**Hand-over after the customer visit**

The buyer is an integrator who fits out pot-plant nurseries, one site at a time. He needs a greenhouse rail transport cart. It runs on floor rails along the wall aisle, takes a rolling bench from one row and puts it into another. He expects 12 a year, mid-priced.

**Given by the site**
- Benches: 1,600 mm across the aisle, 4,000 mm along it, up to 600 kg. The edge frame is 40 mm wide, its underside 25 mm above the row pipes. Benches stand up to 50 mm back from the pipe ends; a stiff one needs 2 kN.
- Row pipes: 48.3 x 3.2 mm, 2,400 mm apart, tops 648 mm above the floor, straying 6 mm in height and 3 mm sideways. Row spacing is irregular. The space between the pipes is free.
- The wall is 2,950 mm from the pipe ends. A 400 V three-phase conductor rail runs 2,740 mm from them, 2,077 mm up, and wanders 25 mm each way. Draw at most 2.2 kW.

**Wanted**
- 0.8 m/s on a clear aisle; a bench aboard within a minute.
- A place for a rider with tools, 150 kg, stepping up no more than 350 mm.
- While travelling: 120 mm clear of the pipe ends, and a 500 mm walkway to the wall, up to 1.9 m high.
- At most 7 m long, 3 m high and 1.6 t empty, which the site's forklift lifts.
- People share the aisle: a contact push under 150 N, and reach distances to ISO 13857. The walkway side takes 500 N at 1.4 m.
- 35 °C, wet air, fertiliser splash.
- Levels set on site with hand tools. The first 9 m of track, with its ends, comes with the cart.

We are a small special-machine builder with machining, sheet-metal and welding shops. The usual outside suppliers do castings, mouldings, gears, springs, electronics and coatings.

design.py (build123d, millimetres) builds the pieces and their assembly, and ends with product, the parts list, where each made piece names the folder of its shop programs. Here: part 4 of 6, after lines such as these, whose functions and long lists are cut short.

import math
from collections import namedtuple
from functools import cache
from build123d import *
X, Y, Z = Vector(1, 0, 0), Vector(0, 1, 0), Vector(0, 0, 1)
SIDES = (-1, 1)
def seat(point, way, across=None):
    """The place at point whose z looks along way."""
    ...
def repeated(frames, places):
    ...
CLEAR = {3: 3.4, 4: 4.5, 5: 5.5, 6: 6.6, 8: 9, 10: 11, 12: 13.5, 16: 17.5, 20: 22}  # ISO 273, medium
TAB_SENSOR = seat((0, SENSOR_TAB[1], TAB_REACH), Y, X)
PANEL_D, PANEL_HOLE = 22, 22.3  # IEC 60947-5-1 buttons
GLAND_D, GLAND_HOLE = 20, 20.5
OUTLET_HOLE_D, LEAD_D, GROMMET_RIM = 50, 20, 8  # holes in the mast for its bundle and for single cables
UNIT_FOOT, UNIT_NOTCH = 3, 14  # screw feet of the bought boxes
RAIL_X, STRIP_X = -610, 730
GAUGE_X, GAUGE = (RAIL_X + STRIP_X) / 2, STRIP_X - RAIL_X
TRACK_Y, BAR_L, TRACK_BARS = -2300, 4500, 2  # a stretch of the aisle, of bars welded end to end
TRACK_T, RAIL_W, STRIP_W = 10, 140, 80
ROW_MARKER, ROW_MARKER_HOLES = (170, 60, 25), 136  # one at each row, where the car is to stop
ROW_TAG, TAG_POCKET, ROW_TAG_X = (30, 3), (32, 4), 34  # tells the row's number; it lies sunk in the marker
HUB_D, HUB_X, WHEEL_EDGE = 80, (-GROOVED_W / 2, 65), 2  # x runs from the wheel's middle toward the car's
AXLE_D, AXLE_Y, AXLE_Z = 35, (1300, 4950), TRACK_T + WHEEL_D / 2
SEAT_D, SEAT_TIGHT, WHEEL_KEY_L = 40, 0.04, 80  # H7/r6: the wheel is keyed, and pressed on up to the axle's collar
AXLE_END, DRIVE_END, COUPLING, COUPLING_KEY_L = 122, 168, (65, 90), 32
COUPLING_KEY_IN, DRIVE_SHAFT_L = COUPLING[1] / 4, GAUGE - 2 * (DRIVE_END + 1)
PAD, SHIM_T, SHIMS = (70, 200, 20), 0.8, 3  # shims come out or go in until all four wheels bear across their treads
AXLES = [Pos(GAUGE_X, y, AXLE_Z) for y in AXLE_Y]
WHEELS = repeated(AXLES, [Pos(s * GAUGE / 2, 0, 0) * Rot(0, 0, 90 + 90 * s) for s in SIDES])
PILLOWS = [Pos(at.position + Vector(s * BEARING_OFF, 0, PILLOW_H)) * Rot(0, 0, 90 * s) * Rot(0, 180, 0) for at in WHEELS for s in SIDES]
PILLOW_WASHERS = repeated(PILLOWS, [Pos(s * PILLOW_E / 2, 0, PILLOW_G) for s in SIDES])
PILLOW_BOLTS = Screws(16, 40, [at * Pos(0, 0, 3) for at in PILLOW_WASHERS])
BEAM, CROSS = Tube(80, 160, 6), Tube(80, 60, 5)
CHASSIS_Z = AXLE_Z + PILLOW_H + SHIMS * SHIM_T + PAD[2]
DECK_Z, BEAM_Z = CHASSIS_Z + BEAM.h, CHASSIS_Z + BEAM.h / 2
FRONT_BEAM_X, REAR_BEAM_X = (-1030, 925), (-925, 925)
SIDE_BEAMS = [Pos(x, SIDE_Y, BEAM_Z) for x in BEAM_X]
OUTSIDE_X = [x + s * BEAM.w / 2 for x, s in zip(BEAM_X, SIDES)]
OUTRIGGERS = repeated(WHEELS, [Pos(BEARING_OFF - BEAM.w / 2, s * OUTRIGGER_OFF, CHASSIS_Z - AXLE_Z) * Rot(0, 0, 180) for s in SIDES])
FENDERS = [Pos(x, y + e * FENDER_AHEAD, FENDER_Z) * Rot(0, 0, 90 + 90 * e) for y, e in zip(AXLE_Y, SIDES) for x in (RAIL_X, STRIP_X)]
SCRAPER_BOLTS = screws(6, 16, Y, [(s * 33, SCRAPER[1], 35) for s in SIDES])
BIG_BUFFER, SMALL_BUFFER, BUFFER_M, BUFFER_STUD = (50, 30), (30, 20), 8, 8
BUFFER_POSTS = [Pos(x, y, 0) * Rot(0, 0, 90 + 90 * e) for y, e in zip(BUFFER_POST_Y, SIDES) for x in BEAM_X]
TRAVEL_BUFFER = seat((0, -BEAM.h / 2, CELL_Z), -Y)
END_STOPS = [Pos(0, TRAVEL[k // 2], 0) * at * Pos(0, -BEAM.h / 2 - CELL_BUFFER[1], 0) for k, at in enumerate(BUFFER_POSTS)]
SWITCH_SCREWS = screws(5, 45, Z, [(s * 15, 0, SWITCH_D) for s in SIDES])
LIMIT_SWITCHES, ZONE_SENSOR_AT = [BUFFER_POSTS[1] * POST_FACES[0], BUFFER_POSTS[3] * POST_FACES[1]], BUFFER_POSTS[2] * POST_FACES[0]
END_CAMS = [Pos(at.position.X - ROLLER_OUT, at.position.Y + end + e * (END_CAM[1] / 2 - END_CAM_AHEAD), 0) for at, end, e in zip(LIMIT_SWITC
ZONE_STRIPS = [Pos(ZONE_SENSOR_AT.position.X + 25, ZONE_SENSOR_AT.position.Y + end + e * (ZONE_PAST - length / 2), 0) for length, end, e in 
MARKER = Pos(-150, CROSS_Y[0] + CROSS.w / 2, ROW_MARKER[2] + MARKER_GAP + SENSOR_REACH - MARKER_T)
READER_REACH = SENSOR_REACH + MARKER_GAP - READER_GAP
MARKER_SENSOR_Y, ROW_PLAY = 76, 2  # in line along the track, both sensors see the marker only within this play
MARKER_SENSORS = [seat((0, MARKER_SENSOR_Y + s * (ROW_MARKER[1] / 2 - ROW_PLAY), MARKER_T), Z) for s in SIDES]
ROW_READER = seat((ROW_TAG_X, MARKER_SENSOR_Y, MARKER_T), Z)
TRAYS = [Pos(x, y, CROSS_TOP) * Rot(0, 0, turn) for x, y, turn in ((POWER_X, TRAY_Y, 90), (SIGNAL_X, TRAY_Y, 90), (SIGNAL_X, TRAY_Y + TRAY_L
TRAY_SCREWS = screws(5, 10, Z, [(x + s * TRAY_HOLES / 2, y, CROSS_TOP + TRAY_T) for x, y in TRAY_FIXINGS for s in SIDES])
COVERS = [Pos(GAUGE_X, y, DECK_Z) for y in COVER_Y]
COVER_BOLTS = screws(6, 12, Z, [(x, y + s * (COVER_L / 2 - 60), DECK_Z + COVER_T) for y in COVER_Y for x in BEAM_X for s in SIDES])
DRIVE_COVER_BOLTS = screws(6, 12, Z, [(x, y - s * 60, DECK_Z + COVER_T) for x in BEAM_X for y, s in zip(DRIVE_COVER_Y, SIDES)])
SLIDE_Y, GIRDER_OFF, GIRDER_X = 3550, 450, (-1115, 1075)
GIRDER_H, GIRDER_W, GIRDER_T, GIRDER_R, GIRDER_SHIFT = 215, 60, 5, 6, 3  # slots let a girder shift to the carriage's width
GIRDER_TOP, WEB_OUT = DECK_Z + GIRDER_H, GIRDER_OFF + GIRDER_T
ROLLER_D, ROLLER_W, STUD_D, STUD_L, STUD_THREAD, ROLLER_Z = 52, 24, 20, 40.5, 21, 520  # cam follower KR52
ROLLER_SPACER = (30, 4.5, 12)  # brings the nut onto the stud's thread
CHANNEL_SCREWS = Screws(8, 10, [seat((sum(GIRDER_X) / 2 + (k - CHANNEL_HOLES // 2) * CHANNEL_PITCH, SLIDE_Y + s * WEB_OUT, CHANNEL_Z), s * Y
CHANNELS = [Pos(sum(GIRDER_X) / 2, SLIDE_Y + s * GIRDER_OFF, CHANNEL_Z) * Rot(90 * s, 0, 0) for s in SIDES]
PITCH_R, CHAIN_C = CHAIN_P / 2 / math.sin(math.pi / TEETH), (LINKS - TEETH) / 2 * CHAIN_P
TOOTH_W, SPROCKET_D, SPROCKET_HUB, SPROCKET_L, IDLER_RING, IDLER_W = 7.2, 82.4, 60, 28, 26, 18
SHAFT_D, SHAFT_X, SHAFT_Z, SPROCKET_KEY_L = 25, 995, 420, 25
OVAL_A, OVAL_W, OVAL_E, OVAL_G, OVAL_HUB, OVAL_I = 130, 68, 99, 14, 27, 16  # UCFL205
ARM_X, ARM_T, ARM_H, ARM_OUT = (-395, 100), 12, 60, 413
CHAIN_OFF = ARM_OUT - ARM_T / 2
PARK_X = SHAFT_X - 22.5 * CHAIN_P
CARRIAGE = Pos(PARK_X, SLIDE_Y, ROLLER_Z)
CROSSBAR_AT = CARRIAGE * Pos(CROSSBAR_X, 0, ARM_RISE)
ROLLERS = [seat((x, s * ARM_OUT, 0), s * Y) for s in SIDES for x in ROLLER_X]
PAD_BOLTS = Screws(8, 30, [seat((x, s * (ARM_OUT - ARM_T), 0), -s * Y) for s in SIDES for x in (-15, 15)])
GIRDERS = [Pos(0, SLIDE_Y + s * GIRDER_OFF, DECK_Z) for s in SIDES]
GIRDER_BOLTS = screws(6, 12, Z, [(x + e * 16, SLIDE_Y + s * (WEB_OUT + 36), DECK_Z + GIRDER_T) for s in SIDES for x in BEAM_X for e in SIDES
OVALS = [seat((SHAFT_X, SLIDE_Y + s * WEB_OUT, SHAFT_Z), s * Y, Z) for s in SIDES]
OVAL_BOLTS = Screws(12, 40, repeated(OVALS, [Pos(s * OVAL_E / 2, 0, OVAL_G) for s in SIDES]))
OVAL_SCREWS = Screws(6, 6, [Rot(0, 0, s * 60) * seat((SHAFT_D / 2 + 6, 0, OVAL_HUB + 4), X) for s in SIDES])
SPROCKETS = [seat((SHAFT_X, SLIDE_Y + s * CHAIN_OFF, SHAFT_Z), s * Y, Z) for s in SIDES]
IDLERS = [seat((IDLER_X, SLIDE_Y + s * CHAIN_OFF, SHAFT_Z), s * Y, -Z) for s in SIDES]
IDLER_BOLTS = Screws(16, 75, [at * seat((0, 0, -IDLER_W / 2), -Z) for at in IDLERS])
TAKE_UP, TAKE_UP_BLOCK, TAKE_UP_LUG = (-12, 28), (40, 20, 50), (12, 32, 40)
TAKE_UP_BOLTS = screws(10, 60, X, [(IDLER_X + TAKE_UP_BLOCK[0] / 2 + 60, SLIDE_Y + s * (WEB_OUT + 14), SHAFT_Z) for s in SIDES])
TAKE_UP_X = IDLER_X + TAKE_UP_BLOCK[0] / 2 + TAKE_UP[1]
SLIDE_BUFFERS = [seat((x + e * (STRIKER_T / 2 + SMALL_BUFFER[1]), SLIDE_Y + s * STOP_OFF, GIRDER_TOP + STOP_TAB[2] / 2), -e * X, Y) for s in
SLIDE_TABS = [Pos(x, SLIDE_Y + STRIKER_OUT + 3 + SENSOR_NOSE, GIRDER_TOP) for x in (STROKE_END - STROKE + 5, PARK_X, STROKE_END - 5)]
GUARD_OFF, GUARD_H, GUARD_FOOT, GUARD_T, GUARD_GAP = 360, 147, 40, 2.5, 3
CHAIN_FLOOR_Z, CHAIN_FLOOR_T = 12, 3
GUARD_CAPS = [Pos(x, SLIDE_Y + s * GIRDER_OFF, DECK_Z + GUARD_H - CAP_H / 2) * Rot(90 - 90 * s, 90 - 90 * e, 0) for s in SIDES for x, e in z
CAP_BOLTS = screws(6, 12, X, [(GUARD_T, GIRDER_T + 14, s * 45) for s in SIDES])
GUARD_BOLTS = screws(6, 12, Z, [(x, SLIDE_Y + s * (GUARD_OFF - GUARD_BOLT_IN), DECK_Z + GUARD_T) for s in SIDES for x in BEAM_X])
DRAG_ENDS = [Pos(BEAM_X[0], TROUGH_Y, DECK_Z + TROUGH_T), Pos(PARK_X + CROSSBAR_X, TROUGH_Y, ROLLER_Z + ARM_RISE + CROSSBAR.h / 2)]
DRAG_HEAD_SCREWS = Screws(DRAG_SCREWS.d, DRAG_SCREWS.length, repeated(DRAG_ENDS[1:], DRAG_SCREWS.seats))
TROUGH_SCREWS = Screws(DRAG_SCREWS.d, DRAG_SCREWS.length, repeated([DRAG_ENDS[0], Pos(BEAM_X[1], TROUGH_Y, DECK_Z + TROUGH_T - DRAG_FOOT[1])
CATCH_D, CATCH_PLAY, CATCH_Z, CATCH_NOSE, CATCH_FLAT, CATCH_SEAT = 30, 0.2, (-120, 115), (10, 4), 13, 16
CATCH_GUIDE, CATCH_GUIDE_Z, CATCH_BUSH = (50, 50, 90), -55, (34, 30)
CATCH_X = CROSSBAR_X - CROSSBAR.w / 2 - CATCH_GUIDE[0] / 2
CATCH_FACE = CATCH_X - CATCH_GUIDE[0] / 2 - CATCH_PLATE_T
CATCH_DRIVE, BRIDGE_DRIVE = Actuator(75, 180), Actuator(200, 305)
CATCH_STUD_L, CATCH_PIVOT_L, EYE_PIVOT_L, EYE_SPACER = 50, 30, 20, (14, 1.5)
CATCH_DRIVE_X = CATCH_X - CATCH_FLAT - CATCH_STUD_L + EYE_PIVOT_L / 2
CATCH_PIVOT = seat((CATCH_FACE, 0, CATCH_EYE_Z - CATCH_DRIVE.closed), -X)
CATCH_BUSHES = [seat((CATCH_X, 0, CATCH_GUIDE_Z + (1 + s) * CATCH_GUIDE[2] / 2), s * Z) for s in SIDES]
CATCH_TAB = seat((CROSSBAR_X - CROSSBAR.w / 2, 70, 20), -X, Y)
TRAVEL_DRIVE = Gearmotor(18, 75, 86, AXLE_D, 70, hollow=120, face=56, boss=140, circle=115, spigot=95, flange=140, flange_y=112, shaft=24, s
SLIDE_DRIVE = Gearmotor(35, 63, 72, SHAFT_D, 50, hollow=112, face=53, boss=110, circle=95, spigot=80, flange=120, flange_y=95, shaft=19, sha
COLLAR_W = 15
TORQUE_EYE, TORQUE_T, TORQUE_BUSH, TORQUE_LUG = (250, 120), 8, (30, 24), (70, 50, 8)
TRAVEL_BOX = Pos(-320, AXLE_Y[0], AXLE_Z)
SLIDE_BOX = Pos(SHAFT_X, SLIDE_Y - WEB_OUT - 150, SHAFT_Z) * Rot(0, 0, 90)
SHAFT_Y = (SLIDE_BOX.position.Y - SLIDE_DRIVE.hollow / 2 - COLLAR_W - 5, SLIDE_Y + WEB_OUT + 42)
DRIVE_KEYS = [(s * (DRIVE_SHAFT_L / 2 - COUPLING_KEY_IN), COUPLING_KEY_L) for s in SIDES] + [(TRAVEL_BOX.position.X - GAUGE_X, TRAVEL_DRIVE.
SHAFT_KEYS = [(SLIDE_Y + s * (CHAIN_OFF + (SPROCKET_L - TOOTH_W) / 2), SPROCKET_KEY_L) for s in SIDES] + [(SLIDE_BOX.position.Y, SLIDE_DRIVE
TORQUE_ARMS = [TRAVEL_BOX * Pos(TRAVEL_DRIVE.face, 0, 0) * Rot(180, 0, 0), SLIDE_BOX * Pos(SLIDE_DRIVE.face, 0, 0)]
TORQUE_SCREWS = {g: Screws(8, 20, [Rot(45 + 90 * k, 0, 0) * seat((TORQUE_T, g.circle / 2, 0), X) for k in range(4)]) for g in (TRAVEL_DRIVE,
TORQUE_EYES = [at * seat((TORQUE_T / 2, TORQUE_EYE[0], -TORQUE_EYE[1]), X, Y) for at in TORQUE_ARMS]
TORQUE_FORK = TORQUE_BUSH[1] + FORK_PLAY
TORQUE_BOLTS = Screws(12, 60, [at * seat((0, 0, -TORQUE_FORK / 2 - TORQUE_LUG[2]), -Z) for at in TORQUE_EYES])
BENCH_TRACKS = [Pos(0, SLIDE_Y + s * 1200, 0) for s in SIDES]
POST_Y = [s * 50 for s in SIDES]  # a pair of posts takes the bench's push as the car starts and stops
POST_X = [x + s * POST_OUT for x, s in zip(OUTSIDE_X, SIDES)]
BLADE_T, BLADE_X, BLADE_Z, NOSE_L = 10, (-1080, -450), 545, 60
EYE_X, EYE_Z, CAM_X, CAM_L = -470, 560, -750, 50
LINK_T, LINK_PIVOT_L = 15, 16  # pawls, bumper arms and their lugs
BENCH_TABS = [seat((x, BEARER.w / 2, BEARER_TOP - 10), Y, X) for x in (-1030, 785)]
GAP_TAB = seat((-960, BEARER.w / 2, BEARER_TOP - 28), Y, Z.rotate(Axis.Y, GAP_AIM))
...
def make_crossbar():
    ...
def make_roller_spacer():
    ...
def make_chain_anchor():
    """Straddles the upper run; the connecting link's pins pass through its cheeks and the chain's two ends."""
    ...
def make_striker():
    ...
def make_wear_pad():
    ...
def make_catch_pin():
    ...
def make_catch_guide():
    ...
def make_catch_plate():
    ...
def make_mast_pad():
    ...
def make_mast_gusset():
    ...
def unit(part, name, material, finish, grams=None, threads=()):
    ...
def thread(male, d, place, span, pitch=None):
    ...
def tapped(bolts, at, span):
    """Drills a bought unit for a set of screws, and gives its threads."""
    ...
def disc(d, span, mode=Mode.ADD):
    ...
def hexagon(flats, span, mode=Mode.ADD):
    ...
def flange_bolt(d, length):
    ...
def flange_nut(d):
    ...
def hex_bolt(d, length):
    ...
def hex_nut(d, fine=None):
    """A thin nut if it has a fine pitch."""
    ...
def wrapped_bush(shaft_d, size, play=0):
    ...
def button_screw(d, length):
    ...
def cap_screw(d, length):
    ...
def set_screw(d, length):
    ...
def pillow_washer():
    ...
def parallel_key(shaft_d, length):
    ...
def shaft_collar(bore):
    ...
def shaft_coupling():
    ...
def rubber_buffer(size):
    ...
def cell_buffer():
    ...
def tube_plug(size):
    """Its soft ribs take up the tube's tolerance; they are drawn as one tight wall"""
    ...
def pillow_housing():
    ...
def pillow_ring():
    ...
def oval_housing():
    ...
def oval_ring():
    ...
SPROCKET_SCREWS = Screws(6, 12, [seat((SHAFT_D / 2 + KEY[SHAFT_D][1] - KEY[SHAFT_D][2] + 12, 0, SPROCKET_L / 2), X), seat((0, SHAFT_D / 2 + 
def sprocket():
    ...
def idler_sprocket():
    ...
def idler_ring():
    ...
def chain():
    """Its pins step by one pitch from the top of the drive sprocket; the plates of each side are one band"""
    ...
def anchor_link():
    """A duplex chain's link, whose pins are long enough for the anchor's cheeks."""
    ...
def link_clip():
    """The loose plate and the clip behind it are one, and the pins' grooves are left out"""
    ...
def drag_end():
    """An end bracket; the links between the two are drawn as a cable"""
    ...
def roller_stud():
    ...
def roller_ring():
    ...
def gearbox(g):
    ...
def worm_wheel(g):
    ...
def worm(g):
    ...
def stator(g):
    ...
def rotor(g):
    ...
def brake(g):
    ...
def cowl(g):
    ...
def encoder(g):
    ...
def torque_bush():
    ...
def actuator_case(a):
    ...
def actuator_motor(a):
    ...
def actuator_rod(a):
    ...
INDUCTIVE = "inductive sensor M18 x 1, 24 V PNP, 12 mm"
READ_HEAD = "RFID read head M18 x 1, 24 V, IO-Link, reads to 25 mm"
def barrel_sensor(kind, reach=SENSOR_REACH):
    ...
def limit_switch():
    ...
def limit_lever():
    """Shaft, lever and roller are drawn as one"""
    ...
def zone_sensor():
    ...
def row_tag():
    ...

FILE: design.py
BOX_KINDS = {
    "Supply box": ("junction box IP65 with five 400 V 16 A terminals", "#70787f plastic", 600),
    "Signal box": ("junction box IP65 with 24 terminals, 24 V", "#2f3a38 plastic", 900),
    "Sounder": ("warning sounder 24 V 2 W", "#2c2f33 plastic", 180),
    "Radio": ("radio modem 2.4 GHz, 24 V 5 W", "#1f4696 paint", 1100),
    "Boom box": ("junction box IP65 with 8 terminals, 24 V", "#1f3d86 plastic", 300),
    "Photocell": ("diffuse photocell 24 V PNP, range 2 m", "black plastic", 90),
    "Console junction": ("junction box IP65 with 22 terminals, 24 V", "#9fa3a3 plastic", 650),
    "Platform box": ("distributor for safety sensors IP67, 24 V, four M12 sockets of eight poles", "black plastic", 180),
    "Deck box": ("junction box IP66 with glands and 60 terminals 2.5 mm2, 24 A", "#9fa3a3 plastic", 1300),
    "Stop station": ("emergency stop station IP65, 40 mm head, twist release, two NC contacts", "#e2c21c plastic", 170),
}


def seam(way, us, vs, at, r):
    """The groove where two shells of a case meet."""
    with BuildSketch(across(way, at - SEAM / 2)) as ring, Locations((sum(us) / 2, sum(vs) / 2)):
        Rectangle(us[1] - us[0] + SEAM, vs[1] - vs[0] + SEAM)
        RectangleRounded(us[1] - us[0] - SEAM, vs[1] - vs[0] - SEAM, r, mode=CUT)
    extrude(ring.sketch, amount=SEAM, dir=way, mode=CUT)


def box_unit(name):
    """A closed box with a notch at each end, in whose foot a screw sits."""
    (width, length, depth), _ = BOXES[name]
    kind, finish, grams = BOX_KINDS[name]
    threads = [thread(False, GLAND_D, Location(), (0, 10), 1.5)] if name == "Supply box" else []
    with BuildPart() as case:
        slab(Z, mid(width), mid(length), (0, depth), 5)
        chamfer(case.edges().group_by(Axis.Z)[-1], 2)
        if name == "Radio":
            seam(Y, mid(width), (0, depth), RADIO_SEAM, 3)
        else:
            seam(Z, mid(width), mid(length), depth - LID_H, 4)
        if threads:
            disc(GLAND_D, (0, 10), CUT)
        with Locations((0, 0, UNIT_FOOT)), GridLocations(1, length - UNIT_NOTCH, 1, 2):
            Box(UNIT_NOTCH, UNIT_NOTCH, depth, align=UP, mode=CUT)
            Hole(CLEAR[BOX_SCREWS[name].d] / 2)
    return unit(case.part, kind, "polycarbonate", finish, grams, threads)


def station_button():
    with BuildPart() as head:
        mushroom()
    return unit(head.part, BOX_KINDS["Stop station"][0], "PA6", "#8f1622 plastic", 35)


def edge_box():
    """The safety edge's upper lead enters through its back."""
    length, width, depth = EDGE_BOX
    with BuildPart() as case:
        slab(Z, mid(length), mid(width), (0, depth), 4)
        seam(Z, mid(length), mid(width), depth - LID_H, 3)
        threads = tapped(EDGE_BOX_SCREWS, EDGE_BOX_AT, (-UPRIGHT_T, -UPRIGHT_T - 10))
    return unit(case.part, "junction box IP65 with 4 terminals, 24 V", "aluminium", "#9fa3a3 paint", 160, threads)


def radome():
    (width, length, depth), _ = BOXES["Radio"]
    with BuildPart() as hood:
        slab(Y, mid(width - 6), (UNIT_NOTCH, depth - 4), (length / 2, length / 2 + RADOME_H), 8)
    return unit(hood.part, BOX_KINDS["Radio"][0], "ABS", "#d5dae2 plastic", 150)


BEACON_NAME = "flashing beacon 24 V 10 W, dome 125"


def beacon_base():
    with BuildPart() as base:
        disc(BEACON_D + 5, (0, BEACON_BASE))
        threads = tapped(BEACON_SCREWS, BEACON_AT, (-CAP_T, -CAP_T - 12))
    return unit(base.part, BEACON_NAME, "ABS", "black plastic", 260, threads)


def dome(d, span, r=None):
    with BuildPart() as lens:
        disc(d, span)
        fillet(lens.edges().sort_by(Axis.Z)[-1], r or 0.45 * d)
    return lens.part


def beacon_dome():
    return unit(dome(BEACON_D, (BEACON_BASE, BEACON_H)), BEACON_NAME, "polycarbonate", "#2a2028 plastic", 190)


LAMP_NAME = "signal lamp 24 V 3 W, red, stud M16 x 1.5"


def lamp_base():
    with BuildPart() as base:
        disc(LAMP_D, (0, LAMP_BASE))
        disc(LAMP_STUD, (-LAMP_STUD_L, 0))
    return unit(base.part, LAMP_NAME, "ABS", "black plastic", 110, [thread(True, LAMP_STUD, Location(), (0, -LAMP_STUD_L), 1.5)])


def lamp_lens():
    return unit(dome(LAMP_D, (LAMP_BASE, LAMP_BASE + LAMP_LENS)), LAMP_NAME, "polycarbonate", "#b0283c plastic", 60)


def aerial():
    with BuildPart() as whip:
        disc(AERIAL_D, (0, AERIAL_L))
        disc(AERIAL_STUD, (-AERIAL_STUD_L, 0))
    return unit(whip.part, "rod aerial 2.4 GHz, stud M10 x 1", "glass fibre", "#8e9496 plastic", 180, [thread(True, AERIAL_STUD, Location(), (0, -AERIAL_STUD_L), 1)])


EDGE_NAME = f"safety bumper {CUSHION[0]} x {CUSHION[1] + EDGE[1]}: contact edge 8.2 kOhm on a skinned cushion with its aluminium rail, trips within 10 mm, overtravel 120 mm"


def edge_cushion():
    width, depth = CUSHION
    with BuildPart() as cushion:
        with BuildSketch(across(Z, EDGE_Z[0])):
            Polygon((-width / 2, 0), (-width / 2, -15), (-EDGE[0] / 2, -depth), (EDGE[0] / 2, -depth), (width / 2, -15), (width / 2, 0), align=None)
        extrude(amount=EDGE_Z[1] - EDGE_Z[0])
        for at in EDGE_BOX_SCREWS.seats:  # the rail's two grooves
            block(mid(12, at.position.X - UPRIGHT_X), (-4, 0), EDGE_Z, CUT)
        threads = tapped(EDGE_SCREWS, UPRIGHT_AT, (-UPRIGHT_T, -UPRIGHT_T - 10))
    return unit(cushion.part, EDGE_NAME, "aluminium and polyurethane", RED[1], 3400, threads)


def safety_edge():
    width, depth = EDGE
    with BuildPart() as edge:
        block(mid(width), (-CUSHION[1] - depth, -CUSHION[1]), EDGE_Z)
        fillet(edge.edges().filter_by(Axis.Z).group_by(Axis.Y)[0], 14)
    return unit(edge.part, EDGE_NAME, "EPDM", "#55303c plastic", 700)


def collector_shoe():
    """Its rollers straddle the conductor rail; they are drawn as one with it"""
    (length, width, height), (roller_d, roller_l) = SHOE, SHOE_ROLLER
    with BuildPart() as shoe:
        slab(Y, (SHOE_X, SHOE_X + length - roller_l), mid(height), mid(width), 8)
        with Locations(seat((SHOE_X + length - roller_l, 0, 0), X, Y)):
            with GridLocations(BRUSH[0] + 12, POLE_PITCH, 2, 4):  # three phases and earth, two brushes each
                Box(*BRUSH, align=UP)
            with GridLocations(width - 2 * roller_d, height - roller_d - 1, 2, 2):
                Cylinder(roller_d / 2, roller_l, align=UP)
        chamfer(shoe.edges().filter_by(GeomType.CIRCLE).group_by(Axis.X)[-1], 4)
        with Locations(seat((SHOE_X + (length - roller_l) / 2, -width / 2, 0), -Y, X)), GridLocations(36, 1, 2, 1):  # the cover's screws
            Cylinder(6, 3, align=UP)
        rod(PLUNGER_D + 0.1, (SHOE_X, 0, 0), X, PLUNGER_X[1] - SHOE_X, CUT)
        clear([SHOE_SCREW])
        rod(12, SHOE_SCREW.seats[0].position, Z, height, CUT)
    return unit(shoe.part, "double current collector, 400 V 25 A, two sprung carbon brushes for each phase and for earth, with guide rollers", "polyamide and carbon", "#2d3133 plastic", 1400)


BOTTLE_NAME = "fire extinguisher, 2 kg CO2"


def bottle():
    with BuildPart() as flask:
        disc(BOTTLE_D, (0, BOTTLE_H))
        fillet(flask.edges().sort_by(Axis.Z)[-1], 0.35 * BOTTLE_D)
    return unit(flask.part, BOTTLE_NAME, "aluminium", "#b3121f paint", 4900)


def bottle_valve():
    with BuildPart() as valve:
        disc(28, (BOTTLE_H, BOTTLE_H + VALVE_H / 2))
        with BuildSketch(across(X)):  # handle and lever
            Polygon(*[(y, BOTTLE_H + VALVE_H * z) for y, z in ((-14, 0.4), (80, 0.3), (80, 0.4), (14, 0.55), (85, 0.9), (80, 1), (-14, 0.7))], align=None)
        extrude(amount=9, both=True)
        rod(14, (0, 0, BOTTLE_H + 25), -X, HORN_OFF)
        with Locations((-HORN_OFF, 0, BOTTLE_H + 35)):  # the horn hangs beside the bottle
            Cone(HORN_D[1] / 2, HORN_D[0] / 2, HORN_L, align=DOWN)
    return unit(valve.part, BOTTLE_NAME, "brass and steel", "black paint", 600)


def bottle_strap():
    """Goes round the bottle and its cup's back, with the buckle in front."""
    (width, t, _), r, back = STRAP, BOTTLE_D / 2, CUP[0] / 2
    with BuildPart() as strap:
        for grow, mode in ((t, Mode.ADD), (0, CUT)):
            with BuildSketch():
                Circle(back + grow)
                Rectangle(2 * (r + grow), 2 * back, align=(Align.CENTER, Align.MIN), mode=Mode.INTERSECT)
                Circle(r + grow)
            extrude(amount=width / 2, both=True, mode=mode)
        slab(Y, mid(40), mid(width + 5), (-r - 10, -r - 1), 3)
    return unit(strap.part, f"quick-release strap {width} x {t}, with buckle", "polyester webbing", "black fabric", 60)


# Cabinet fittings

def cable_gland():
    with BuildPart() as gland:
        hexagon(25, (0, 6.5))
        turned(Z, [(0, -8), (GLAND_D / 2, -8), (GLAND_D / 2, 6.5), (12, 6.5), (12, 21), (8, 27), (0, 27)])
        Hole(6.6)
    return unit(gland.part, GLAND_NAME, "PA6", "light grey plastic", 13, [thread(True, GLAND_D, Location(), (0, -8), 1.5)])


GLAND_NAME = "cable gland M20 x 1.5, cable 7 to 13 mm, nylon, IP68"


def gland_nut():
    with BuildPart() as nut:
        hexagon(26, (-SHEET_T - 6, -SHEET_T))
        Hole(GLAND_D / 2)
    return unit(nut.part, "lock nut M20 x 1.5, nylon", "PA6", "light grey plastic", 3, [thread(False, GLAND_D, Location(), (-SHEET_T, -SHEET_T - 6), 1.5)])


def filter_frame(depth):
    """A grille on a frame that snaps into the cut-out."""
    neck = FILTER_HOLE - 0.4
    slab(Z, mid(FILTER_W), mid(FILTER_W), (0, FILTER_T), 5)
    slab(Z, mid(neck), mid(neck), (-depth, 0))
    block(mid(FILTER_HOLE + 1.2), mid(20), (-SHEET_T - 3, -SHEET_T))  # two barbs
    disc(neck - 8, (-depth, 0), CUT)
    with GridLocations(1, 9, 1, 9):
        Box(neck - 10, 6.5, FILTER_T, align=UP, mode=CUT)


def filter_fan():
    with BuildPart() as fan:
        filter_frame(FAN_L)
        disc(36, (-FAN_L, 15 - FAN_L))  # the motor on its struts; the impeller is left out
        block(mid(FILTER_HOLE - 4), mid(6), (-FAN_L, 3 - FAN_L))
    return unit(fan.part, f"filter fan 24 V 4 W, 25 m3/h, IP54, snap-in, cut-out {FILTER_HOLE} x {FILTER_HOLE}", "ABS", "light grey plastic", 240)


def outlet_filter():
    with BuildPart() as grille:
        filter_frame(12)
    return unit(grille.part, f"outlet filter IP54, snap-in, cut-out {FILTER_HOLE} x {FILTER_HOLE}", "ABS", "light grey plastic", 70)


def grommet(hole, wall=MAST.wall):
    with BuildPart() as ring:
        disc(hole + GROMMET_RIM, (0, 3))
        disc(hole, (-wall, 0))
        disc(hole + GROMMET_RIM / 2, (-wall - 2, -wall))
        Hole(hole / 2 - 5)
    return unit(ring.part, f"rubber grommet for hole {hole}, wall {wall}", "rubber", "black rubber", hole // 4)


def blind_grommet():
    with BuildPart() as plug:
        disc(LEAD_D + GROMMET_RIM, (0, 3))
        disc(LEAD_D, (-HEAD.wall, 0))
        disc(LEAD_D + GROMMET_RIM / 2, (-HEAD.wall - 2, -HEAD.wall))
    return unit(plug.part, f"blind rubber grommet for hole {LEAD_D}, wall {HEAD.wall}", "rubber", "black rubber", 6)


def conduit_bush():
    with BuildPart() as bush:
        rod(CONDUIT_D, (0, 0, 0), X, 2)
        rod(CONDUIT_D - 2 * CONDUIT_WALL + 0.08, (0, 0, 0), -X, 12)
        rod(16, (2, 0, 0), -X, 14, CUT)
    return unit(bush.part, f"end bush for conduit {CONDUIT_D}", "LDPE", "black plastic", 2)


def wire_saddle():
    with BuildPart() as saddle:
        slab(Z, mid(28), mid(28), (0, 3), 3)
        block(mid(10), mid(10), (3, SADDLE_OUT))
        slab(X, mid(18), mid(14, SADDLE_OUT), mid(10), 3)
        block(mid(10), mid(12), mid(7.6, SADDLE_OUT), CUT)  # grips a cable of 8
    return unit(saddle.part, "self-adhesive cable clamp on a stand-off", "PA6", "light grey plastic", 6)


def cable_tie():
    """Goes round the collector's arm and the cable on top of it."""
    with BuildPart() as tie:
        for grow, mode in ((1.2, Mode.ADD), (0, CUT)):
            with BuildSketch(across(X)):
                RectangleRounded(COLLECTOR_ARM.w + 2 * grow, COLLECTOR_ARM.h + 2 * grow, 2 * COLLECTOR_ARM.wall + grow)
                with Locations((0, COLLECTOR_ARM.h / 2)):
                    Rectangle(SUPPLY_D + 1 + 2 * grow, SUPPLY_D + 6 + grow, align=(Align.CENTER, Align.MIN))
            extrude(amount=2.4, both=True, mode=mode)
    return unit(tie.part, "nylon strap tie 4.8 x 300", "PA6", "black plastic", 2)


def conduit_clamp():
    with BuildPart() as clamp:
        slab(Y, mid(CLAMP[0]), (0, CLAMP[2]), (-CLAMP[1], 0), 4)
        rod(CONDUIT_D, (-CLAMP[0] / 2, -CLAMP[1] / 2, CONDUIT_Z - CLAMP_Z), X, CLAMP[0], CUT)
        block(mid(CLAMP[0]), mid(2, -CLAMP[1] / 2), (0, CONDUIT_Z - CLAMP_Z), CUT)  # the screws draw this slit shut
        clear([CLAMP_BOLTS], CLAMPS[0])
    return unit(clamp.part, f"pipe clamp for {CONDUIT_D} mm, two screws M6", "PP", "black plastic", 95)


HINGE_NAME = "weld-on cabinet hinge 10 x 60 with loose pin, stop at 120 degrees"


def frame_hinge():
    with BuildPart() as leaf:
        disc(HINGE_D, mid(HINGE_L))
        block((-2, 3), (0, 32), mid(HINGE_L))
        block((-HINGE_OUT, 3), (BODY_Y + 5, 32), mid(HINGE_L))
        block(mid(HINGE_L), mid(HINGE_D + 0.4), mid(HINGE_L / 3 + 0.4), CUT)
        Hole(HINGE_PIN / 2)
    return unit(leaf.part, HINGE_NAME, "steel", CREAM[1])


def door_hinge():
    edge = -HINGE_OUT - DOOR_INSET
    with BuildPart() as leaf:
        disc(HINGE_D, mid(HINGE_L / 3))
        block((edge, 0), (-3, -HINGE_Y), mid(HINGE_L / 3))
        block((edge, edge + 3), (0, DOOR_D), mid(HINGE_L / 3))
        with Locations(Rot(0, 0, -DOOR_OPENS)):
            block((3, 7), (-2, 15), mid(HINGE_L / 3))  # the stop
        Hole(HINGE_PIN / 2 + 0.05)
    return unit(leaf.part, HINGE_NAME, "steel", CREAM[1])


def hinge_pin():
    with BuildPart() as pin:
        disc(HINGE_PIN, mid(HINGE_L))
        disc(HINGE_D - 2, (HINGE_L / 2, HINGE_L / 2 + 2))
    return unit(pin.part, HINGE_NAME, "steel", "zinc steel")


LOCK_NAME, LOCK_PLUG = "quarter-turn cabinet lock 19 x 16, cam 35", 13


def lock_barrel():
    with BuildPart() as barrel:
        disc(LOCK_D, (-LOCK_L, 0))
        Box(LOCK_D, LOCK_FLAT, 2 * LOCK_L, mode=Mode.INTERSECT)
        disc(23, (0, 2.5))
        Hole(LOCK_PLUG / 2 + 0.05)
    return unit(barrel.part, LOCK_NAME, "zinc die-cast", "black paint", 18, [thread(True, LOCK_D, Location(), (0, -LOCK_L), 1)])


def lock_plug():
    root = -LOCK_L - 0.2
    with BuildPart() as plug:
        disc(LOCK_PLUG, (root, 2.5))
        block(mid(2.3), mid(7.8), (-10, 2.5), CUT)
        slab(Z, (-8, LOCK_CAM), mid(16), (root - 2, root), 3)
        with BuildSketch(across(X, 14)):  # the ramp draws the door onto its gasket
            Polygon((-7, root), (-20, root - 5), (-20, root - 7), (-7, root - 2), align=None)
        extrude(amount=LOCK_CAM - 14, dir=X)
    return unit(plug.part, LOCK_NAME, "zinc die-cast", "zinc steel", 22)


def lock_nut():
    span = -SHEET_T - 3, -SHEET_T
    with BuildPart() as nut:
        hexagon(22, span)
        Hole(LOCK_D / 2)
    return unit(nut.part, LOCK_NAME, "steel", "zinc steel", 3, [thread(False, LOCK_D, Location(), span, 1)])


def panel_stem():
    """The threaded neck of a 22 mm panel device."""
    disc(PANEL_D, (-12, 0))
    return [thread(True, PANEL_D, Location(), (0, -12), 1.5)]


BUTTON_NAME, STOP_NAME = "push button 22 mm, IP65, with contact blocks 24 V 3 A", "emergency stop button 22 mm, twist release, with two NC contact blocks"


def push_button(finish):
    with BuildPart() as head:
        disc(29.5, (0, 10))
        disc(23, (10, 12))
        threads = panel_stem()
    return unit(head.part, BUTTON_NAME, "PA6", finish, 20, threads)


MODE_NAME, AXIS_NAME = "key switch 22 mm, two positions, IP65, with two contact blocks 24 V 3 A", "selector switch 22 mm, four positions, IP65, with contact blocks 24 V 3 A"


def selector(name, grip):
    width, length, height = grip
    with BuildPart() as head:
        disc(29.5, (0, 10))
        slab(X, mid(length), (8, 10 + height), mid(width), 4)
        threads = panel_stem()
    return unit(head.part, name, "PA6", "black plastic", 25, threads)


def mushroom():
    disc(29.5, (0, 20))
    add(dome(40, (20, 39), 8))


def stop_button():
    with BuildPart() as head:
        mushroom()
        threads = panel_stem()
    return unit(head.part, STOP_NAME, "PA6", "#8f1622 plastic", 35, threads)


def contact_block(name):
    with BuildPart() as back:
        disc(29, (-14, -SHEET_T))
        slab(Z, mid(30), mid(38), (-47, -14), 3)
        disc(PANEL_D, (-13, 0), CUT)
    return unit(back.part, name, "PA6", "black plastic", 30, [thread(False, PANEL_D, Location(), (-SHEET_T, -13), 1.5)])


HANDLE_NAME = "isolator for door mounting, three poles, 400 V 25 A, red and yellow handle, IP65"


def knob_stem(play=0, mode=Mode.ADD):
    disc(10 + play, (4, 12), mode)
    disc(16 + play, (4, 7), mode)


def isolator_plate():
    with BuildPart() as plate:
        disc(ISOLATOR_D, (0, 12))
        chamfer(plate.edges().sort_by(Axis.Z)[-1], 3)
        knob_stem(0.1, CUT)
        threads = panel_stem()
    return unit(plate.part, HANDLE_NAME, "PA6", "#d8a928 plastic", 60, threads)


def isolator_knob():
    with BuildPart() as knob:
        knob_stem()
        disc(KNOB_NECK, (12, 20))
        slab(Z, mid(20), mid(62), (20, 40), 8)
    return unit(knob.part, HANDLE_NAME, "PA6", "#a5301e plastic", 30)


def isolator():
    width, height, depth = ISOLATOR
    with BuildPart() as switch:
        disc(36, (-16, -SHEET_T))
        slab(Z, mid(width), mid(height), (-depth, -16), 4)
        disc(PANEL_D, (-13, 0), CUT)
    return unit(switch.part, HANDLE_NAME, "PA6", "#55595c plastic", 190, [thread(False, PANEL_D, Location(), (-SHEET_T, -13), 1.5)])


def din_rail():
    half = DIN_W / 2
    with BuildPart() as rail:
        block(mid(DIN_L), mid(DIN_W - 8), (0, DIN_H))
        block(mid(DIN_L), (-half, half), (DIN_H - 1, DIN_H))
        block(mid(DIN_L), mid(DIN_W - 10), (1, DIN_H), CUT)
        clear([DIN_SCREWS], DIN_RAILS[0])
    return unit(rail.part, f"top-hat rail {DIN_W} x {DIN_H}, IEC 60715, {DIN_L} long", "steel", "zinc steel")


GEAR_KINDS = {
    "Breaker": ("circuit breaker, three poles, 400 V C10", "light grey plastic", 360),
    "Contactor": ("contactor, four poles, 400 V 12 A AC-3, 24 V 25 A DC-1, coil 24 V, with mirror contact and two contacts for brakes", "#55595c plastic", 480),
    "Safety controller": ("modular safety controller 24 V, 36 safe inputs, 6 safe outputs, with speed monitor", "#e2c21c plastic", 520),
    "Edge relay": ("evaluator for 8.2 kOhm safety edges, 24 V, two safe contacts", "#e2c21c plastic", 180),
    "Power supply": ("power supply 400 V to 24 V 20 A", "aluminium", 1500),
    "Circuit protector": ("electronic fuse 24 V, four channels of 15, 4, 4 and 2 A", "#55595c plastic", 170),
    "Inverter": ("frequency inverter 400 V 1.5 kW 4.1 A, with encoder input, brake output, STO and 24 V control supply", "#2c2f33 plastic", 1400),
    "Braking resistor": ("braking resistor 200 Ohm 200 W with thermal switch", "aluminium", 650),
    "Heater": ("cabinet heater 24 V 30 W, self-limiting PTC, with thermostat and thermal fuse", "aluminium", 250),
    "Terminal row": ("row of spring terminals 2.5 mm2, 800 V 24 A, with earth terminals", "#a9aba4 plastic", 700),
    "Controller": ("PLC 24 V 12 W with fieldbus", "#46525a plastic", 450),
    "Input output module": ("PLC module 24 V, 16 inputs, 8 outputs 0.5 A", "#46525a plastic", 220),
    "Link master": ("PLC module 24 V, IO-Link master with four ports", "#46525a plastic", 150),
}


def rail_seat(width):
    block(mid(width), mid(DIN_W), (DIN_H - 1, DIN_H), CUT)
    block(mid(width), mid(DIN_W - 1.2), (0, DIN_H), CUT)  # the catches reach behind the rail's flanges


def end_bracket():
    width, height, depth = END_BRACKET
    with BuildPart() as bracket:
        slab(X, mid(height), (4, depth), mid(width))
        rail_seat(width)
        drill(5, [Pos(0, 0, depth)], 10)  # its clamping screw
    return unit(bracket.part, "end clamp for top-hat rail 35, with its screw", "PA6", "light grey plastic", 15)


def switchgear(name):
    """A device that clips on a top-hat rail, with a row of terminals above and below its nose."""
    (width, height, depth), _ = GEAR[name]
    kind, finish, grams = GEAR_KINDS[name]
    step = DIN_H + depth - 10
    with BuildPart() as device:
        block(mid(width), mid(height), (4, step))
        slab(Z, mid(width), mid(0.55 * height), (step, step + 10))
        rail_seat(width)
        with Locations((0, 0, step)), GridLocations(15, 0.78 * height, int(width / 15), 2):
            Hole(2.5, 5)
    return unit(device.part, kind, "PA6", finish, grams)


CONSOLE_NAME = "push-button box IP65, five holes 22 mm"

def console_base():
    length, width, height = CONSOLE
    with BuildPart() as tub:
        slab(Z, mid(length), mid(width), (0, height - SHEET_T), 4)
        block(mid(length - 4 * SHEET_T), mid(width - 4 * SHEET_T), (SHEET_T, height), CUT)
        with Locations(*[(CONSOLE_AT.inverse() * place).position + Z * SHELF_T for place in CONSOLE_SCREWS.seats]):
            Cylinder(7, 12, align=UP)
        threads = tapped(CONSOLE_SCREWS, CONSOLE_AT, (-SHELF_T, -SHELF_T - 10))
        drill(GLAND_HOLE, [CONSOLE_OUTLET], SHEET_T, CONSOLE_AT)
    return unit(tub.part, CONSOLE_NAME, "steel", "#b4b7b5 paint", 920, threads)


def console_lid():
    length, width, height = CONSOLE
    with BuildPart() as lid:
        slab(Z, mid(length), mid(width), (height - SHEET_T, height), 4)
        drill(PANEL_HOLE, CONSOLE_BUTTONS, SHEET_T, CONSOLE_AT)
    return unit(lid.part, CONSOLE_NAME, "steel", "#b4b7b5 paint")


def display():
    length, depth, height = DISPLAY
    with BuildPart() as case:
        slab(Y, mid(length), mid(height), (-depth, 0), 5)
        block(mid(length - 24), (-depth, 1.5 - depth), mid(height - 20), CUT)  # window
        threads = tapped(DISPLAY_SCREWS, DISPLAY_AT, (-STALK_T, -STALK_T - 10))
    return unit(case.part, "text display 24 V 6 W, IP65, for row and state", "aluminium", "#34352f paint", 1300, threads)


def key_cord():
    with BuildPart() as cord:
        for grow, mode in ((CORD_D, Mode.ADD), (0, CUT)):
            with BuildSketch():
                Circle(KNOB_NECK / 2 + grow)
                Polygon((-KNOB_NECK / 2 - grow, 0), (-8 - grow, -CORD_L - grow), (8 + grow, -CORD_L - grow), (KNOB_NECK / 2 + grow, 0), align=None)
            extrude(amount=CORD_D / 2, both=True, mode=mode)
    return unit(cord.part, f"flat lanyard cord {CORD_D} mm", "polyester cord", "black fabric", 2)


def cabinet_key():
    with BuildPart() as key:
        with BuildSketch(across(Y)):
            Circle(12)
            Rectangle(7.5, 48, align=(Align.CENTER, Align.MAX))
            Circle(5, mode=CUT)
        extrude(amount=1, both=True)
    return unit(key.part, "key for the cam locks", "brass", "blackened steel", 9)


# Parts list: the assembly notes every piece and every copy here

PIECES, COPIES = {}, {}


def copies(name, piece, entry, places):
    PIECES[name] = entry
    COPIES[name] = [at * piece for at in places]
    return COPIES[name]


def made(make, stock, *places):
    folder = make.__name__.removeprefix("make_")
    return copies(folder.replace("_", " ").capitalize(), make(), {"folder": folder, "material": stock[0], "finish": stock[1]}, places)


def buy(name, bought, *places):
    return copies(name, *bought, places)


def fasten(name, kind, bolts, frames=(Location(),)):
    return buy(name, kind(bolts.d, bolts.length), *repeated(frames, bolts.seats))


def behind(bolts, grip):
    """Where the nuts of through bolts stand."""
    return [at * seat((0, 0, -grip), -Z) for at in bolts.seats]


def every(names):
    """The copies of the pieces in a list with commas; a name with a number is one copy."""
    return [copy for name in names.split(", ") for copy in ([f"{name}-{k + 1}" for k in range(len(COPIES[name]))] if name in COPIES else [name])]


def share(names, k, n=2):
    """The k-th of n equal shares of each piece's copies."""
    return [copy for name in names.split(", ") for i, copy in enumerate(every(name)) if i * n // len(COPIES[name]) == k]


def shape_of(copy):
    name, number = copy.rsplit("-", 1)
    return COPIES[name][int(number) - 1]


@cache
def extent(copy):
    return shape_of(copy).bounding_box(optimal=False)


def joined(kind, names, others):
    """A join wherever a copy of names lies against a copy of others."""
    def meet(a, b):
        return all(p - 0.5 <= t and s <= q + 0.5 for p, q, s, t in zip(extent(a).min, extent(a).max, extent(b).min, extent(b).max))
    return [[a, b, kind] for a in every(names) for b in every(others) if meet(a, b)]


def put(names, way=Z, travel=150):
    """Steps that bring each piece's copies in from a way in the piece's own frame."""
    steps = {}
    for copy in every(names) if isinstance(names, str) else names:
        toward = tuple(round(v, 6) for v in (Location((0, 0, 0), shape_of(copy).location.orientation) * Pos(way)).position)
        steps.setdefault((copy.rsplit("-", 1)[0], toward), []).append(copy)
    return [{"put": group, "from": list(toward), "travel": travel} for (_, toward), group in steps.items()]


def singly(names, way=Z, travel=150):
    return [step for copy in every(names) for step in put([copy], way, travel)]


def group(name, steps, way=Z, travel=400):
    """Built on the bench, then brought in as one."""
    return [{"group": name, "steps": steps}, {"put": [f"@{name}"], "from": list(way), "travel": travel}]


def together(copies, way, travel):
    """The parts of one bought unit."""
    return [{"put": copies, "from": list(way), "travel": travel}]


def joint(name, kind, on, at, axis, **more):
    return {"name": name, "type": kind, "on": on, "moves": name, "at": list(at.position if isinstance(at, Location) else at), "axis": list(axis), **more}


def cable(d, corners, finish="black rubber", body="car", bend=None):
    """A cable from corner to corner, bent at 3.3 diameters or the radius bend; a name among the corners is the body of those after it."""
    route = []
    for corner in corners:
        if isinstance(corner, str):
            body = corner
        else:
            route.append((body, Vector(corner)))
    ways = [(b - a).normalized() for (_, a), (_, b) in zip(route, route[1:])]
    through = [(*route[0], ways[0])]
    for (on, corner), before, after in zip(route[1:], ways, ways[1:]):
        cut = (bend or 3.3 * d) * math.tan(math.radians(before.get_angle(after)) / 2)
        through += [(on, corner - before * cut, before), (on, corner + after * cut, after)] if cut > 0.1 else [(on, corner, after)]
    through.append((*route[-1], ways[-1]))
    return {"d": d, "finish": finish, "through": [[on, list(point), list(way)] for on, point, way in through]}


def moves(start, *legs):
    """The corners of a cable that runs square: each leg is an axis and the coordinate to go to, or a body's name."""
    corners, here = [Vector(start)], Vector(start)
    for leg in legs:
        if isinstance(leg, str):
            corners.append(leg)
        elif abs(leg[1] - here.dot(leg[0])) > 0.01:
            here = here + leg[0] * (leg[1] - here.dot(leg[0]))
            corners.append(here)
    return corners


if __name__ == "__main__":
    HALF_TURN = Rot(0, 0, 180)
    LENGTHS = [Pos(0, TRACK_Y + k * BAR_L, 0) for k in range(TRACK_BARS)]
    LUG_OFF = (TORQUE_FORK + TORQUE_LUG[2]) / 2
    STOOLS = [at * Pos(x, 0, DECK_Z) * Rot(0, 0, 90 - 90 * s) * Rot(180, 0, 0) for at in BENCH_TRACKS for x, s in zip(OUTSIDE_X, SIDES)]
    POST_PADS = repeated(BENCH_TRACKS, [Pos(x, 0, 0) for x in POST_X])
    POSTS = repeated(POST_PADS, [Pos(0, y, 0) for y in POST_Y])
    GIRDER_SIDES = [at * Rot(90 - 90 * s, 0, 0) for at, s in zip([Pos(0, SLIDE_Y + s * WEB_OUT, SHAFT_Z) for s in SIDES], SIDES)]
    ARMS = [CARRIAGE * Pos(0, s * CHAIN_OFF, 0) for s in SIDES]
    SIDE_TURNS = [Rot(0, 0, 90 - 90 * s) for s in SIDES]
    BRIDGE_ACTUATORS = [at * seat((EYE_X + BRIDGE_DRIVE.closed, (BLADE_T + EYE_PIVOT_L) / 2, EYE_Z), -X, Y) for at in BENCH_TRACKS]
    CATCH_ACTUATOR = CARRIAGE * seat((CATCH_DRIVE_X, 0, CATCH_PIVOT.position.Z), Z, -X)
    SWING_TAB_PLACES = repeated(BUMPER_FRAMES, SWING_TABS)
    BENCH_TAB_PLACES, GAP_TABS, CATCH_TAB_AT = repeated(BENCH_TRACKS, BENCH_TABS), repeated(BENCH_TRACKS, [GAP_TAB]), CARRIAGE * CATCH_TAB
    TABS = [*SWING_TAB_PLACES, *SLIDE_TABS, *BENCH_TAB_PLACES, CATCH_TAB_AT, *GAP_TABS]
    SWING_ARMS = repeated(BUMPER_FRAMES, [at * Pos(0, 0, -LINK_PIVOT_L / 2) for at in SWINGS])
    ANCHOR_LINKS = [seat((PARK_X, SLIDE_Y + s * CHAIN_OFF, SHAFT_Z + PITCH_R), s * Y, X) for s in SIDES]
    ROW_MARKER_AT = Pos(MARKER.position.X, MARKER.position.Y + MARKER_SENSOR_Y, 0)
    ROOF_PADS = [Pos(x, y, CABINET_Z + CABINET_H) for x, y in FEET]
    POT_AT = Pos(COLLECTOR_X + POT_X, MAST_BACK + BRACKET_T + POT.h / 2, POT_Z)
    BOTTLE_PLACES = [Pos(x, y, HOLDER_Z) for x, y in BOTTLES]
    CUP_PLACES = [at * turn for at, turn in zip(BOTTLE_PLACES, SIDE_TURNS[::-1])]  # one bottle comes out toward the platform, the other rearward
    GLAND_PLACES = [*GLANDS[0], *GLANDS[1], CONSOLE_OUTLET]
    CORD_AT = DOOR_BUTTONS[1] * Pos(0, 0, 16)

    def on_rail(name):
        return buy(name, switchgear(name), *[seat((x, PLATE_Y, z), -Y, X) for x, z in GEAR[name][1]])

    def box(name):
        return buy(name, box_unit(name), *BOXES[name][1])

    def tabs(places):
        return [f"Sensor tab-{TABS.index(at) + 1}" for at in places]

    def tube_ends(at, span):
        return [at * Pos(x, 0, 0) * turn for x, turn in zip(span, SIDE_TURNS)]

    assembly = Compound(children=[
        *made(make_rail_foot, TRACK_STEEL, *repeated(LENGTHS, [Pos(RAIL_X, 0, 0)])),  # Rail foot
        *made(make_guide_bar, TRACK_STEEL, *repeated(LENGTHS, [Pos(RAIL_X, 0, TRACK_T)])),  # Guide bar
        *made(make_running_strip, TRACK_STEEL, *repeated(LENGTHS, [Pos(STRIP_X, 0, 0)])),  # Running strip
        *made(make_end_stop, TRACK_STEEL, *END_STOPS),  # End stop
        *made(make_end_stop_base, TRACK_STEEL, *END_STOPS),  # End stop base
        *made(make_end_stop_rib, TRACK_STEEL, *END_STOPS),  # End stop rib
        *made(make_end_cam, TRACK_STEEL, *END_CAMS),  # End cam
        *made(make_front_zone_strip, TRACK_STEEL, ZONE_STRIPS[0]),  # Front zone strip
        *made(make_rear_zone_strip, TRACK_STEEL, ZONE_STRIPS[1]),  # Rear zone strip
        *made(make_row_marker, TRACK_STEEL, ROW_MARKER_AT),  # Row marker
        *buy("Row tag", row_tag(), ROW_MARKER_AT * Pos(ROW_TAG_X, 0, ROW_MARKER[2] - TAG_POCKET[1])),  # Row tag

        *made(make_drive_axle, AXLE_STEEL, *WHEELS[:2]),  # Drive axle
        *made(make_idle_axle, AXLE_STEEL, *WHEELS[2:]),  # Idle axle
        *made(make_grooved_wheel, SHAFT_STEEL, *repeated(WHEELS[::2], [Rot(90, 0, 0)])),  # Grooved wheel
        *made(make_plain_wheel, SHAFT_STEEL, *repeated(WHEELS[1::2], [Rot(90, 0, 0)])),  # Plain wheel
        *buy("Wheel key", parallel_key(SEAT_D, WHEEL_KEY_L), *repeated(WHEELS, [Pos(sum(HUB_X) / 2, 0, 0)])),  # Wheel key
        *made(make_drive_shaft, SHAFT_STEEL, AXLES[0]),  # Drive shaft
        *buy("Coupling", shaft_coupling(), *repeated(WHEELS[:2], [Pos(DRIVE_END, 0, 0)])),  # Coupling
        *buy("Axle key", parallel_key(AXLE_D, COUPLING_KEY_L), *repeated(WHEELS[:2], [Pos(DRIVE_END - COUPLING_KEY_IN, 0, 0)])),  # Axle key
        *buy("Coupling key", parallel_key(AXLE_D, COUPLING_KEY_L), *[AXLES[0] * Pos(x, 0, 0) for x, _ in DRIVE_KEYS[:2]]),  # Coupling key
        *buy("Pillow block", pillow_housing(), *PILLOWS),  # Pillow block
        *buy("Pillow block ring", pillow_ring(), *PILLOWS),  # Pillow block ring
        *made(make_bearing_shim, STAINLESS, *[at * Pos(0, 0, -k * SHIM_T) for k in range(SHIMS) for at in PILLOWS]),  # Bearing shim
        *buy("Pillow washer", pillow_washer(), *PILLOW_WASHERS),  # Pillow washer
        *fasten("Pillow bolt", hex_bolt, PILLOW_BOLTS),  # Pillow bolt
        *buy("Travel gearbox", gearbox(TRAVEL_DRIVE), TRAVEL_BOX),  # Travel gearbox
        *buy("Travel worm wheel", worm_wheel(TRAVEL_DRIVE), TRAVEL_BOX),  # Travel worm wheel
        *buy("Travel worm", worm(TRAVEL_DRIVE), TRAVEL_BOX),  # Travel worm
        *buy("Travel stator", stator(TRAVEL_DRIVE), TRAVEL_BOX),  # Travel stator
        *buy("Travel rotor", rotor(TRAVEL_DRIVE), TRAVEL_BOX),  # Travel rotor
        *buy("Travel brake", brake(TRAVEL_DRIVE), TRAVEL_BOX),  # Travel brake
        *buy("Travel cowl", cowl(TRAVEL_DRIVE), TRAVEL_BOX),  # Travel cowl
        *buy("Travel encoder", encoder(TRAVEL_DRIVE), TRAVEL_BOX),  # Travel encoder
        *buy("Travel key", parallel_key(AXLE_D, TRAVEL_DRIVE.key), TRAVEL_BOX),  # Travel key
        *buy("Axle collar", shaft_collar(AXLE_D), *[TRAVEL_BOX * Pos(s * (TRAVEL_DRIVE.hollow + COLLAR_W) / 2, 0, 0) for s in SIDES]),  # Axle collar
        *made(make_torque_arm, GALVANISED, TORQUE_ARMS[0]),  # Torque arm
        *made(make_slide_torque_arm, GALVANISED, TORQUE_ARMS[1]),  # Slide torque arm
        *fasten("Torque arm screw", flange_bolt, TORQUE_SCREWS[TRAVEL_DRIVE], TORQUE_ARMS[:1]),  # Torque arm screw
        *fasten("Slide torque arm screw", flange_bolt, TORQUE_SCREWS[SLIDE_DRIVE], TORQUE_ARMS[1:]),  # Slide torque arm screw
        *buy("Torque bush", torque_bush(), *TORQUE_EYES),  # Torque bush
        *fasten("Torque bolt", flange_bolt, TORQUE_BOLTS),  # Torque bolt
        *buy("Torque nut", flange_nut(TORQUE_BOLTS.d), *behind(TORQUE_BOLTS, 2 * LUG_OFF + TORQUE_LUG[2])),  # Torque nut

        *made(make_side_beam, GALVANISED, *SIDE_BEAMS),  # Side beam
        *made(make_front_beam, GALVANISED, FRONT_BEAM_AT),  # Front beam
        *made(make_rear_beam, GALVANISED, REAR_BEAM_AT),  # Rear beam
        *made(make_cross_member, GALVANISED, *CROSSES),  # Cross member
        *made(make_bearing_pad, GALVANISED, *PILLOWS),  # Bearing pad
        *made(make_outrigger, GALVANISED, *[at for at in OUTRIGGERS if at.position.X < GAUGE_X or at.position.Y > AXLE_Y[0]]),  # Outrigger
        *made(make_torque_lug, GALVANISED, *repeated(TORQUE_EYES, [Pos(0, 0, s * LUG_OFF) for s in SIDES])),  # Torque lug
        *made(make_fender, GALVANISED, *FENDERS),  # Fender
        *made(make_buffer_post, GALVANISED, *BUFFER_POSTS),  # Buffer post
        *made(make_post_stool, GALVANISED, *STOOLS),  # Post stool
        *made(make_marker_bracket, GALVANISED, MARKER),  # Marker bracket
        *made(make_mast_pad, GALVANISED, Pos(0, MAST_Y, DECK_Z)),  # Mast pad
        *made(make_mast_gusset, GALVANISED, *[Pos(OUTSIDE_X[1], y, CHASSIS_Z) for y in GUSSET_Y]),  # Mast gusset
        *buy("Beam plug", tube_plug(BEAM), *tube_ends(FRONT_BEAM_AT, FRONT_BEAM_X), *tube_ends(REAR_BEAM_AT, REAR_BEAM_X)),  # Beam plug
        *made(make_rail_scraper, ACETAL, *FENDERS[::2]),  # Rail scraper
        *made(make_strip_scraper, ACETAL, *FENDERS[1::2]),  # Strip scraper
        *fasten("Scraper bolt", flange_bolt, SCRAPER_BOLTS, FENDERS),  # Scraper bolt
        *buy("Travel buffer", cell_buffer(), *repeated(BUFFER_POSTS, [TRAVEL_BUFFER])),  # Travel buffer
        *buy("Limit switch", limit_switch(), *LIMIT_SWITCHES),  # Limit switch
        *buy("Limit lever", limit_lever(), *LIMIT_SWITCHES),  # Limit lever
        *buy("Zone sensor", zone_sensor(), ZONE_SENSOR_AT),  # Zone sensor
        *fasten("Switch screw", cap_screw, SWITCH_SCREWS, [*LIMIT_SWITCHES, ZONE_SENSOR_AT]),  # Switch screw
        *buy("Marker sensor", barrel_sensor(INDUCTIVE), *repeated([MARKER], MARKER_SENSORS)),  # Marker sensor
        *buy("Row reader", barrel_sensor(READ_HEAD, READER_REACH), MARKER * ROW_READER),  # Row reader
        *made(make_cable_tray, SHEET, *TRAYS),  # Cable tray
        *fasten("Tray screw", button_screw, TRAY_SCREWS),  # Tray screw
        *box("Deck box"),  # Deck box
        *fasten("Deck box screw", button_screw, BOX_SCREWS["Deck box"]),  # Deck box screw
        *made(make_deck_cover, SHEET, *COVERS),  # Deck cover
        *fasten("Cover bolt", flange_bolt, COVER_BOLTS),  # Cover bolt
        *made(make_drive_cover, SHEET, DRIVE_COVER_AT),  # Drive cover
        *fasten("Drive cover bolt", flange_bolt, DRIVE_COVER_BOLTS),  # Drive cover bolt

        *made(make_front_girder, GIRDER_STEEL, GIRDERS[0]),  # Front girder
        *made(make_rear_girder, GIRDER_STEEL, GIRDERS[1]),  # Rear girder
        *made(make_roller_channel, CHANNEL_STEEL, *CHANNELS),  # Roller channel
        *fasten("Channel screw", button_screw, CHANNEL_SCREWS),  # Channel screw
        *made(make_chain_floor, GALVANISED, *[Pos(sum(GIRDER_X) / 2, at.position.Y, DECK_Z + CHAIN_FLOOR_Z) * turn for at, turn in zip(GIRDERS, SIDE_TURNS)]),  # Chain floor
        *made(make_chain_roof, GALVANISED, *[Pos(sum(GIRDER_X) / 2, at.position.Y, DECK_Z + GUARD_H) * turn for at, turn in zip(GIRDERS, SIDE_TURNS)]),  # Chain roof
        *made(make_cap_lug, GALVANISED, *GUARD_CAPS),  # Cap lug
        *made(make_stop_tab, GALVANISED, *SLIDE_BUFFERS),  # Stop tab
        *made(make_take_up_lug, GALVANISED, *repeated(GIRDER_SIDES, [Pos(TAKE_UP_X, 0, 0)])),  # Take up lug
        *made(make_sensor_tab, GALVANISED, *TABS),  # Sensor tab
        *fasten("Girder bolt", flange_bolt, GIRDER_BOLTS),  # Girder bolt
        *buy("Slide buffer", rubber_buffer(SMALL_BUFFER), *SLIDE_BUFFERS),  # Slide buffer
        *buy("Slide sensor", barrel_sensor(INDUCTIVE), *repeated(SLIDE_TABS, [TAB_SENSOR])),  # Slide sensor
        *buy("Flange bearing", oval_housing(), *OVALS),  # Flange bearing
        *buy("Flange bearing ring", oval_ring(), *OVALS),  # Flange bearing ring
        *fasten("Bearing screw", set_screw, OVAL_SCREWS, OVALS),  # Bearing screw
        *fasten("Flange bearing bolt", flange_bolt, OVAL_BOLTS),  # Flange bearing bolt
        *buy("Flange bearing nut", flange_nut(OVAL_BOLTS.d), *behind(OVAL_BOLTS, OVAL_G + GIRDER_T)),  # Flange bearing nut
        *made(make_cross_shaft, SHAFT_STEEL, Pos(SHAFT_X, SHAFT_Y[0], SHAFT_Z)),  # Cross shaft
        *buy("Sprocket key", parallel_key(SHAFT_D, SPROCKET_KEY_L), *[seat((SHAFT_X, y, SHAFT_Z), Z, Y) for y, _ in SHAFT_KEYS[:2]]),  # Sprocket key
        *buy("Sprocket", sprocket(), *SPROCKETS),  # Sprocket
        *fasten("Sprocket screw", set_screw, SPROCKET_SCREWS, SPROCKETS),  # Sprocket screw
        *buy("Idler", idler_sprocket(), *IDLERS),  # Idler
        *buy("Idler ring", idler_ring(), *IDLERS),  # Idler ring
        *made(make_idler_spacer, PLATED, *repeated(IDLERS, [Pos(0, 0, IDLER_W / 2)])),  # Idler spacer
        *made(make_take_up_block, PLATED, *repeated(IDLERS, [Pos(0, 0, WEB_OUT - CHAIN_OFF)])),  # Take up block
        *fasten("Idler bolt", hex_bolt, IDLER_BOLTS),  # Idler bolt
        *fasten("Take up bolt", hex_bolt, TAKE_UP_BOLTS),  # Take up bolt
        *buy("Take up nut", hex_nut(TAKE_UP_BOLTS.d), *[seat((TAKE_UP_X + TAKE_UP_LUG[0] / 2, at.position.Y, SHAFT_Z), X) for at in TAKE_UP_BOLTS.seats]),  # Take up nut
        *buy("Chain", chain(), *[seat(at.position, -Y, X) for at in SPROCKETS]),  # Chain
        *buy("Slide gearbox", gearbox(SLIDE_DRIVE), SLIDE_BOX),  # Slide gearbox
        *buy("Slide worm wheel", worm_wheel(SLIDE_DRIVE), SLIDE_BOX),  # Slide worm wheel
        *buy("Slide worm", worm(SLIDE_DRIVE), SLIDE_BOX),  # Slide worm
        *buy("Slide stator", stator(SLIDE_DRIVE), SLIDE_BOX),  # Slide stator
        *buy("Slide rotor", rotor(SLIDE_DRIVE), SLIDE_BOX),  # Slide rotor
        *buy("Slide brake", brake(SLIDE_DRIVE), SLIDE_BOX),  # Slide brake
        *buy("Slide cowl", cowl(SLIDE_DRIVE), SLIDE_BOX),  # Slide cowl
        *buy("Slide encoder", encoder(SLIDE_DRIVE), SLIDE_BOX),  # Slide encoder
        *buy("Slide key", parallel_key(SHAFT_D, SLIDE_DRIVE.key), SLIDE_BOX),  # Slide key
        *buy("Shaft collar", shaft_collar(SHAFT_D), *[SLIDE_BOX * Pos(s * (SLIDE_DRIVE.hollow + COLLAR_W) / 2, 0, 0) for s in SIDES]),  # Shaft collar
        *made(make_front_guard, SHEET, Pos(0, SLIDE_Y - GUARD_OFF, DECK_Z)),  # Front guard
        *made(make_rear_guard, SHEET, Pos(0, SLIDE_Y + GUARD_OFF, DECK_Z)),  # Rear guard
        *fasten("Guard bolt", flange_bolt, GUARD_BOLTS),  # Guard bolt
        *made(make_guard_cap, SHEET, *GUARD_CAPS),  # Guard cap
        *fasten("Cap bolt", flange_bolt, CAP_BOLTS, GUARD_CAPS),  # Cap bolt
        *made(make_chain_trough, SHEET, TROUGH_AT),  # Chain trough
        *fasten("Trough screw", button_screw, TROUGH_SCREWS),  # Trough screw
        *buy("Drag chain foot", drag_end(), DRAG_ENDS[0]),  # Drag chain foot
        *buy("Drag chain head", drag_end(), DRAG_ENDS[1]),  # Drag chain head

        *fasten("Drag chain screw", button_screw, DRAG_HEAD_SCREWS),  # Drag chain screw

        *made(make_slide_arm, GALVANISED, *ARMS),  # Slide arm
        *made(make_crossbar, GALVANISED, CROSSBAR_AT),  # Crossbar
        *made(make_chain_anchor, GALVANISED, *[at * Pos(0, 0, -ARM_H / 2) * turn for at, turn in zip(ARMS, SIDE_TURNS)]),  # Chain anchor
        *buy("Anchor link", anchor_link(), *ANCHOR_LINKS),  # Anchor link
        *buy("Link clip", link_clip(), *ANCHOR_LINKS),  # Link clip
        *made(make_striker, GALVANISED, *[at * Pos(0, 0, ARM_H / 2) * turn for at, turn in zip(ARMS, SIDE_TURNS)]),  # Striker
        *buy("Roller stud", roller_stud(), *repeated([CARRIAGE], ROLLERS)),  # Roller stud
        *buy("Roller", roller_ring(), *repeated([CARRIAGE], ROLLERS)),  # Roller
        *made(make_roller_spacer, PLATED, *[CARRIAGE * at * seat((0, 0, -ARM_T), -Z) for at in ROLLERS]),  # Roller spacer
        *buy("Roller nut", hex_nut(STUD_D, 1.5), *[CARRIAGE * at * seat((0, 0, -ARM_T - ROLLER_SPACER[2]), -Z) for at in ROLLERS]),  # Roller nut
        *made(make_wear_pad, ACETAL, *[CARRIAGE * turn * Pos(0, ARM_OUT, 0) for turn in SIDE_TURNS]),  # Wear pad
        *fasten("Wear pad bolt", flange_bolt, PAD_BOLTS, [CARRIAGE]),  # Wear pad bolt
        *made(make_catch_guide, GALVANISED, CARRIAGE * Pos(CATCH_X, 0, 0)),  # Catch guide
        *made(make_catch_plate, GALVANISED, CARRIAGE * Pos(CATCH_FACE, 0, 0)),  # Catch plate
        *buy("Catch bush", wrapped_bush(CATCH_D, CATCH_BUSH), *repeated([CARRIAGE], CATCH_BUSHES)),  # Catch bush
        *made(make_catch_pin, STAINLESS, CARRIAGE * Pos(CATCH_X, 0, 0)),  # Catch pin
        *buy("Catch actuator", actuator_case(CATCH_DRIVE), CATCH_ACTUATOR),  # Catch actuator
        *buy("Catch motor", actuator_motor(CATCH_DRIVE), CATCH_ACTUATOR),  # Catch motor
        *buy("Catch rod", actuator_rod(CATCH_DRIVE), CATCH_ACTUATOR),  # Catch rod
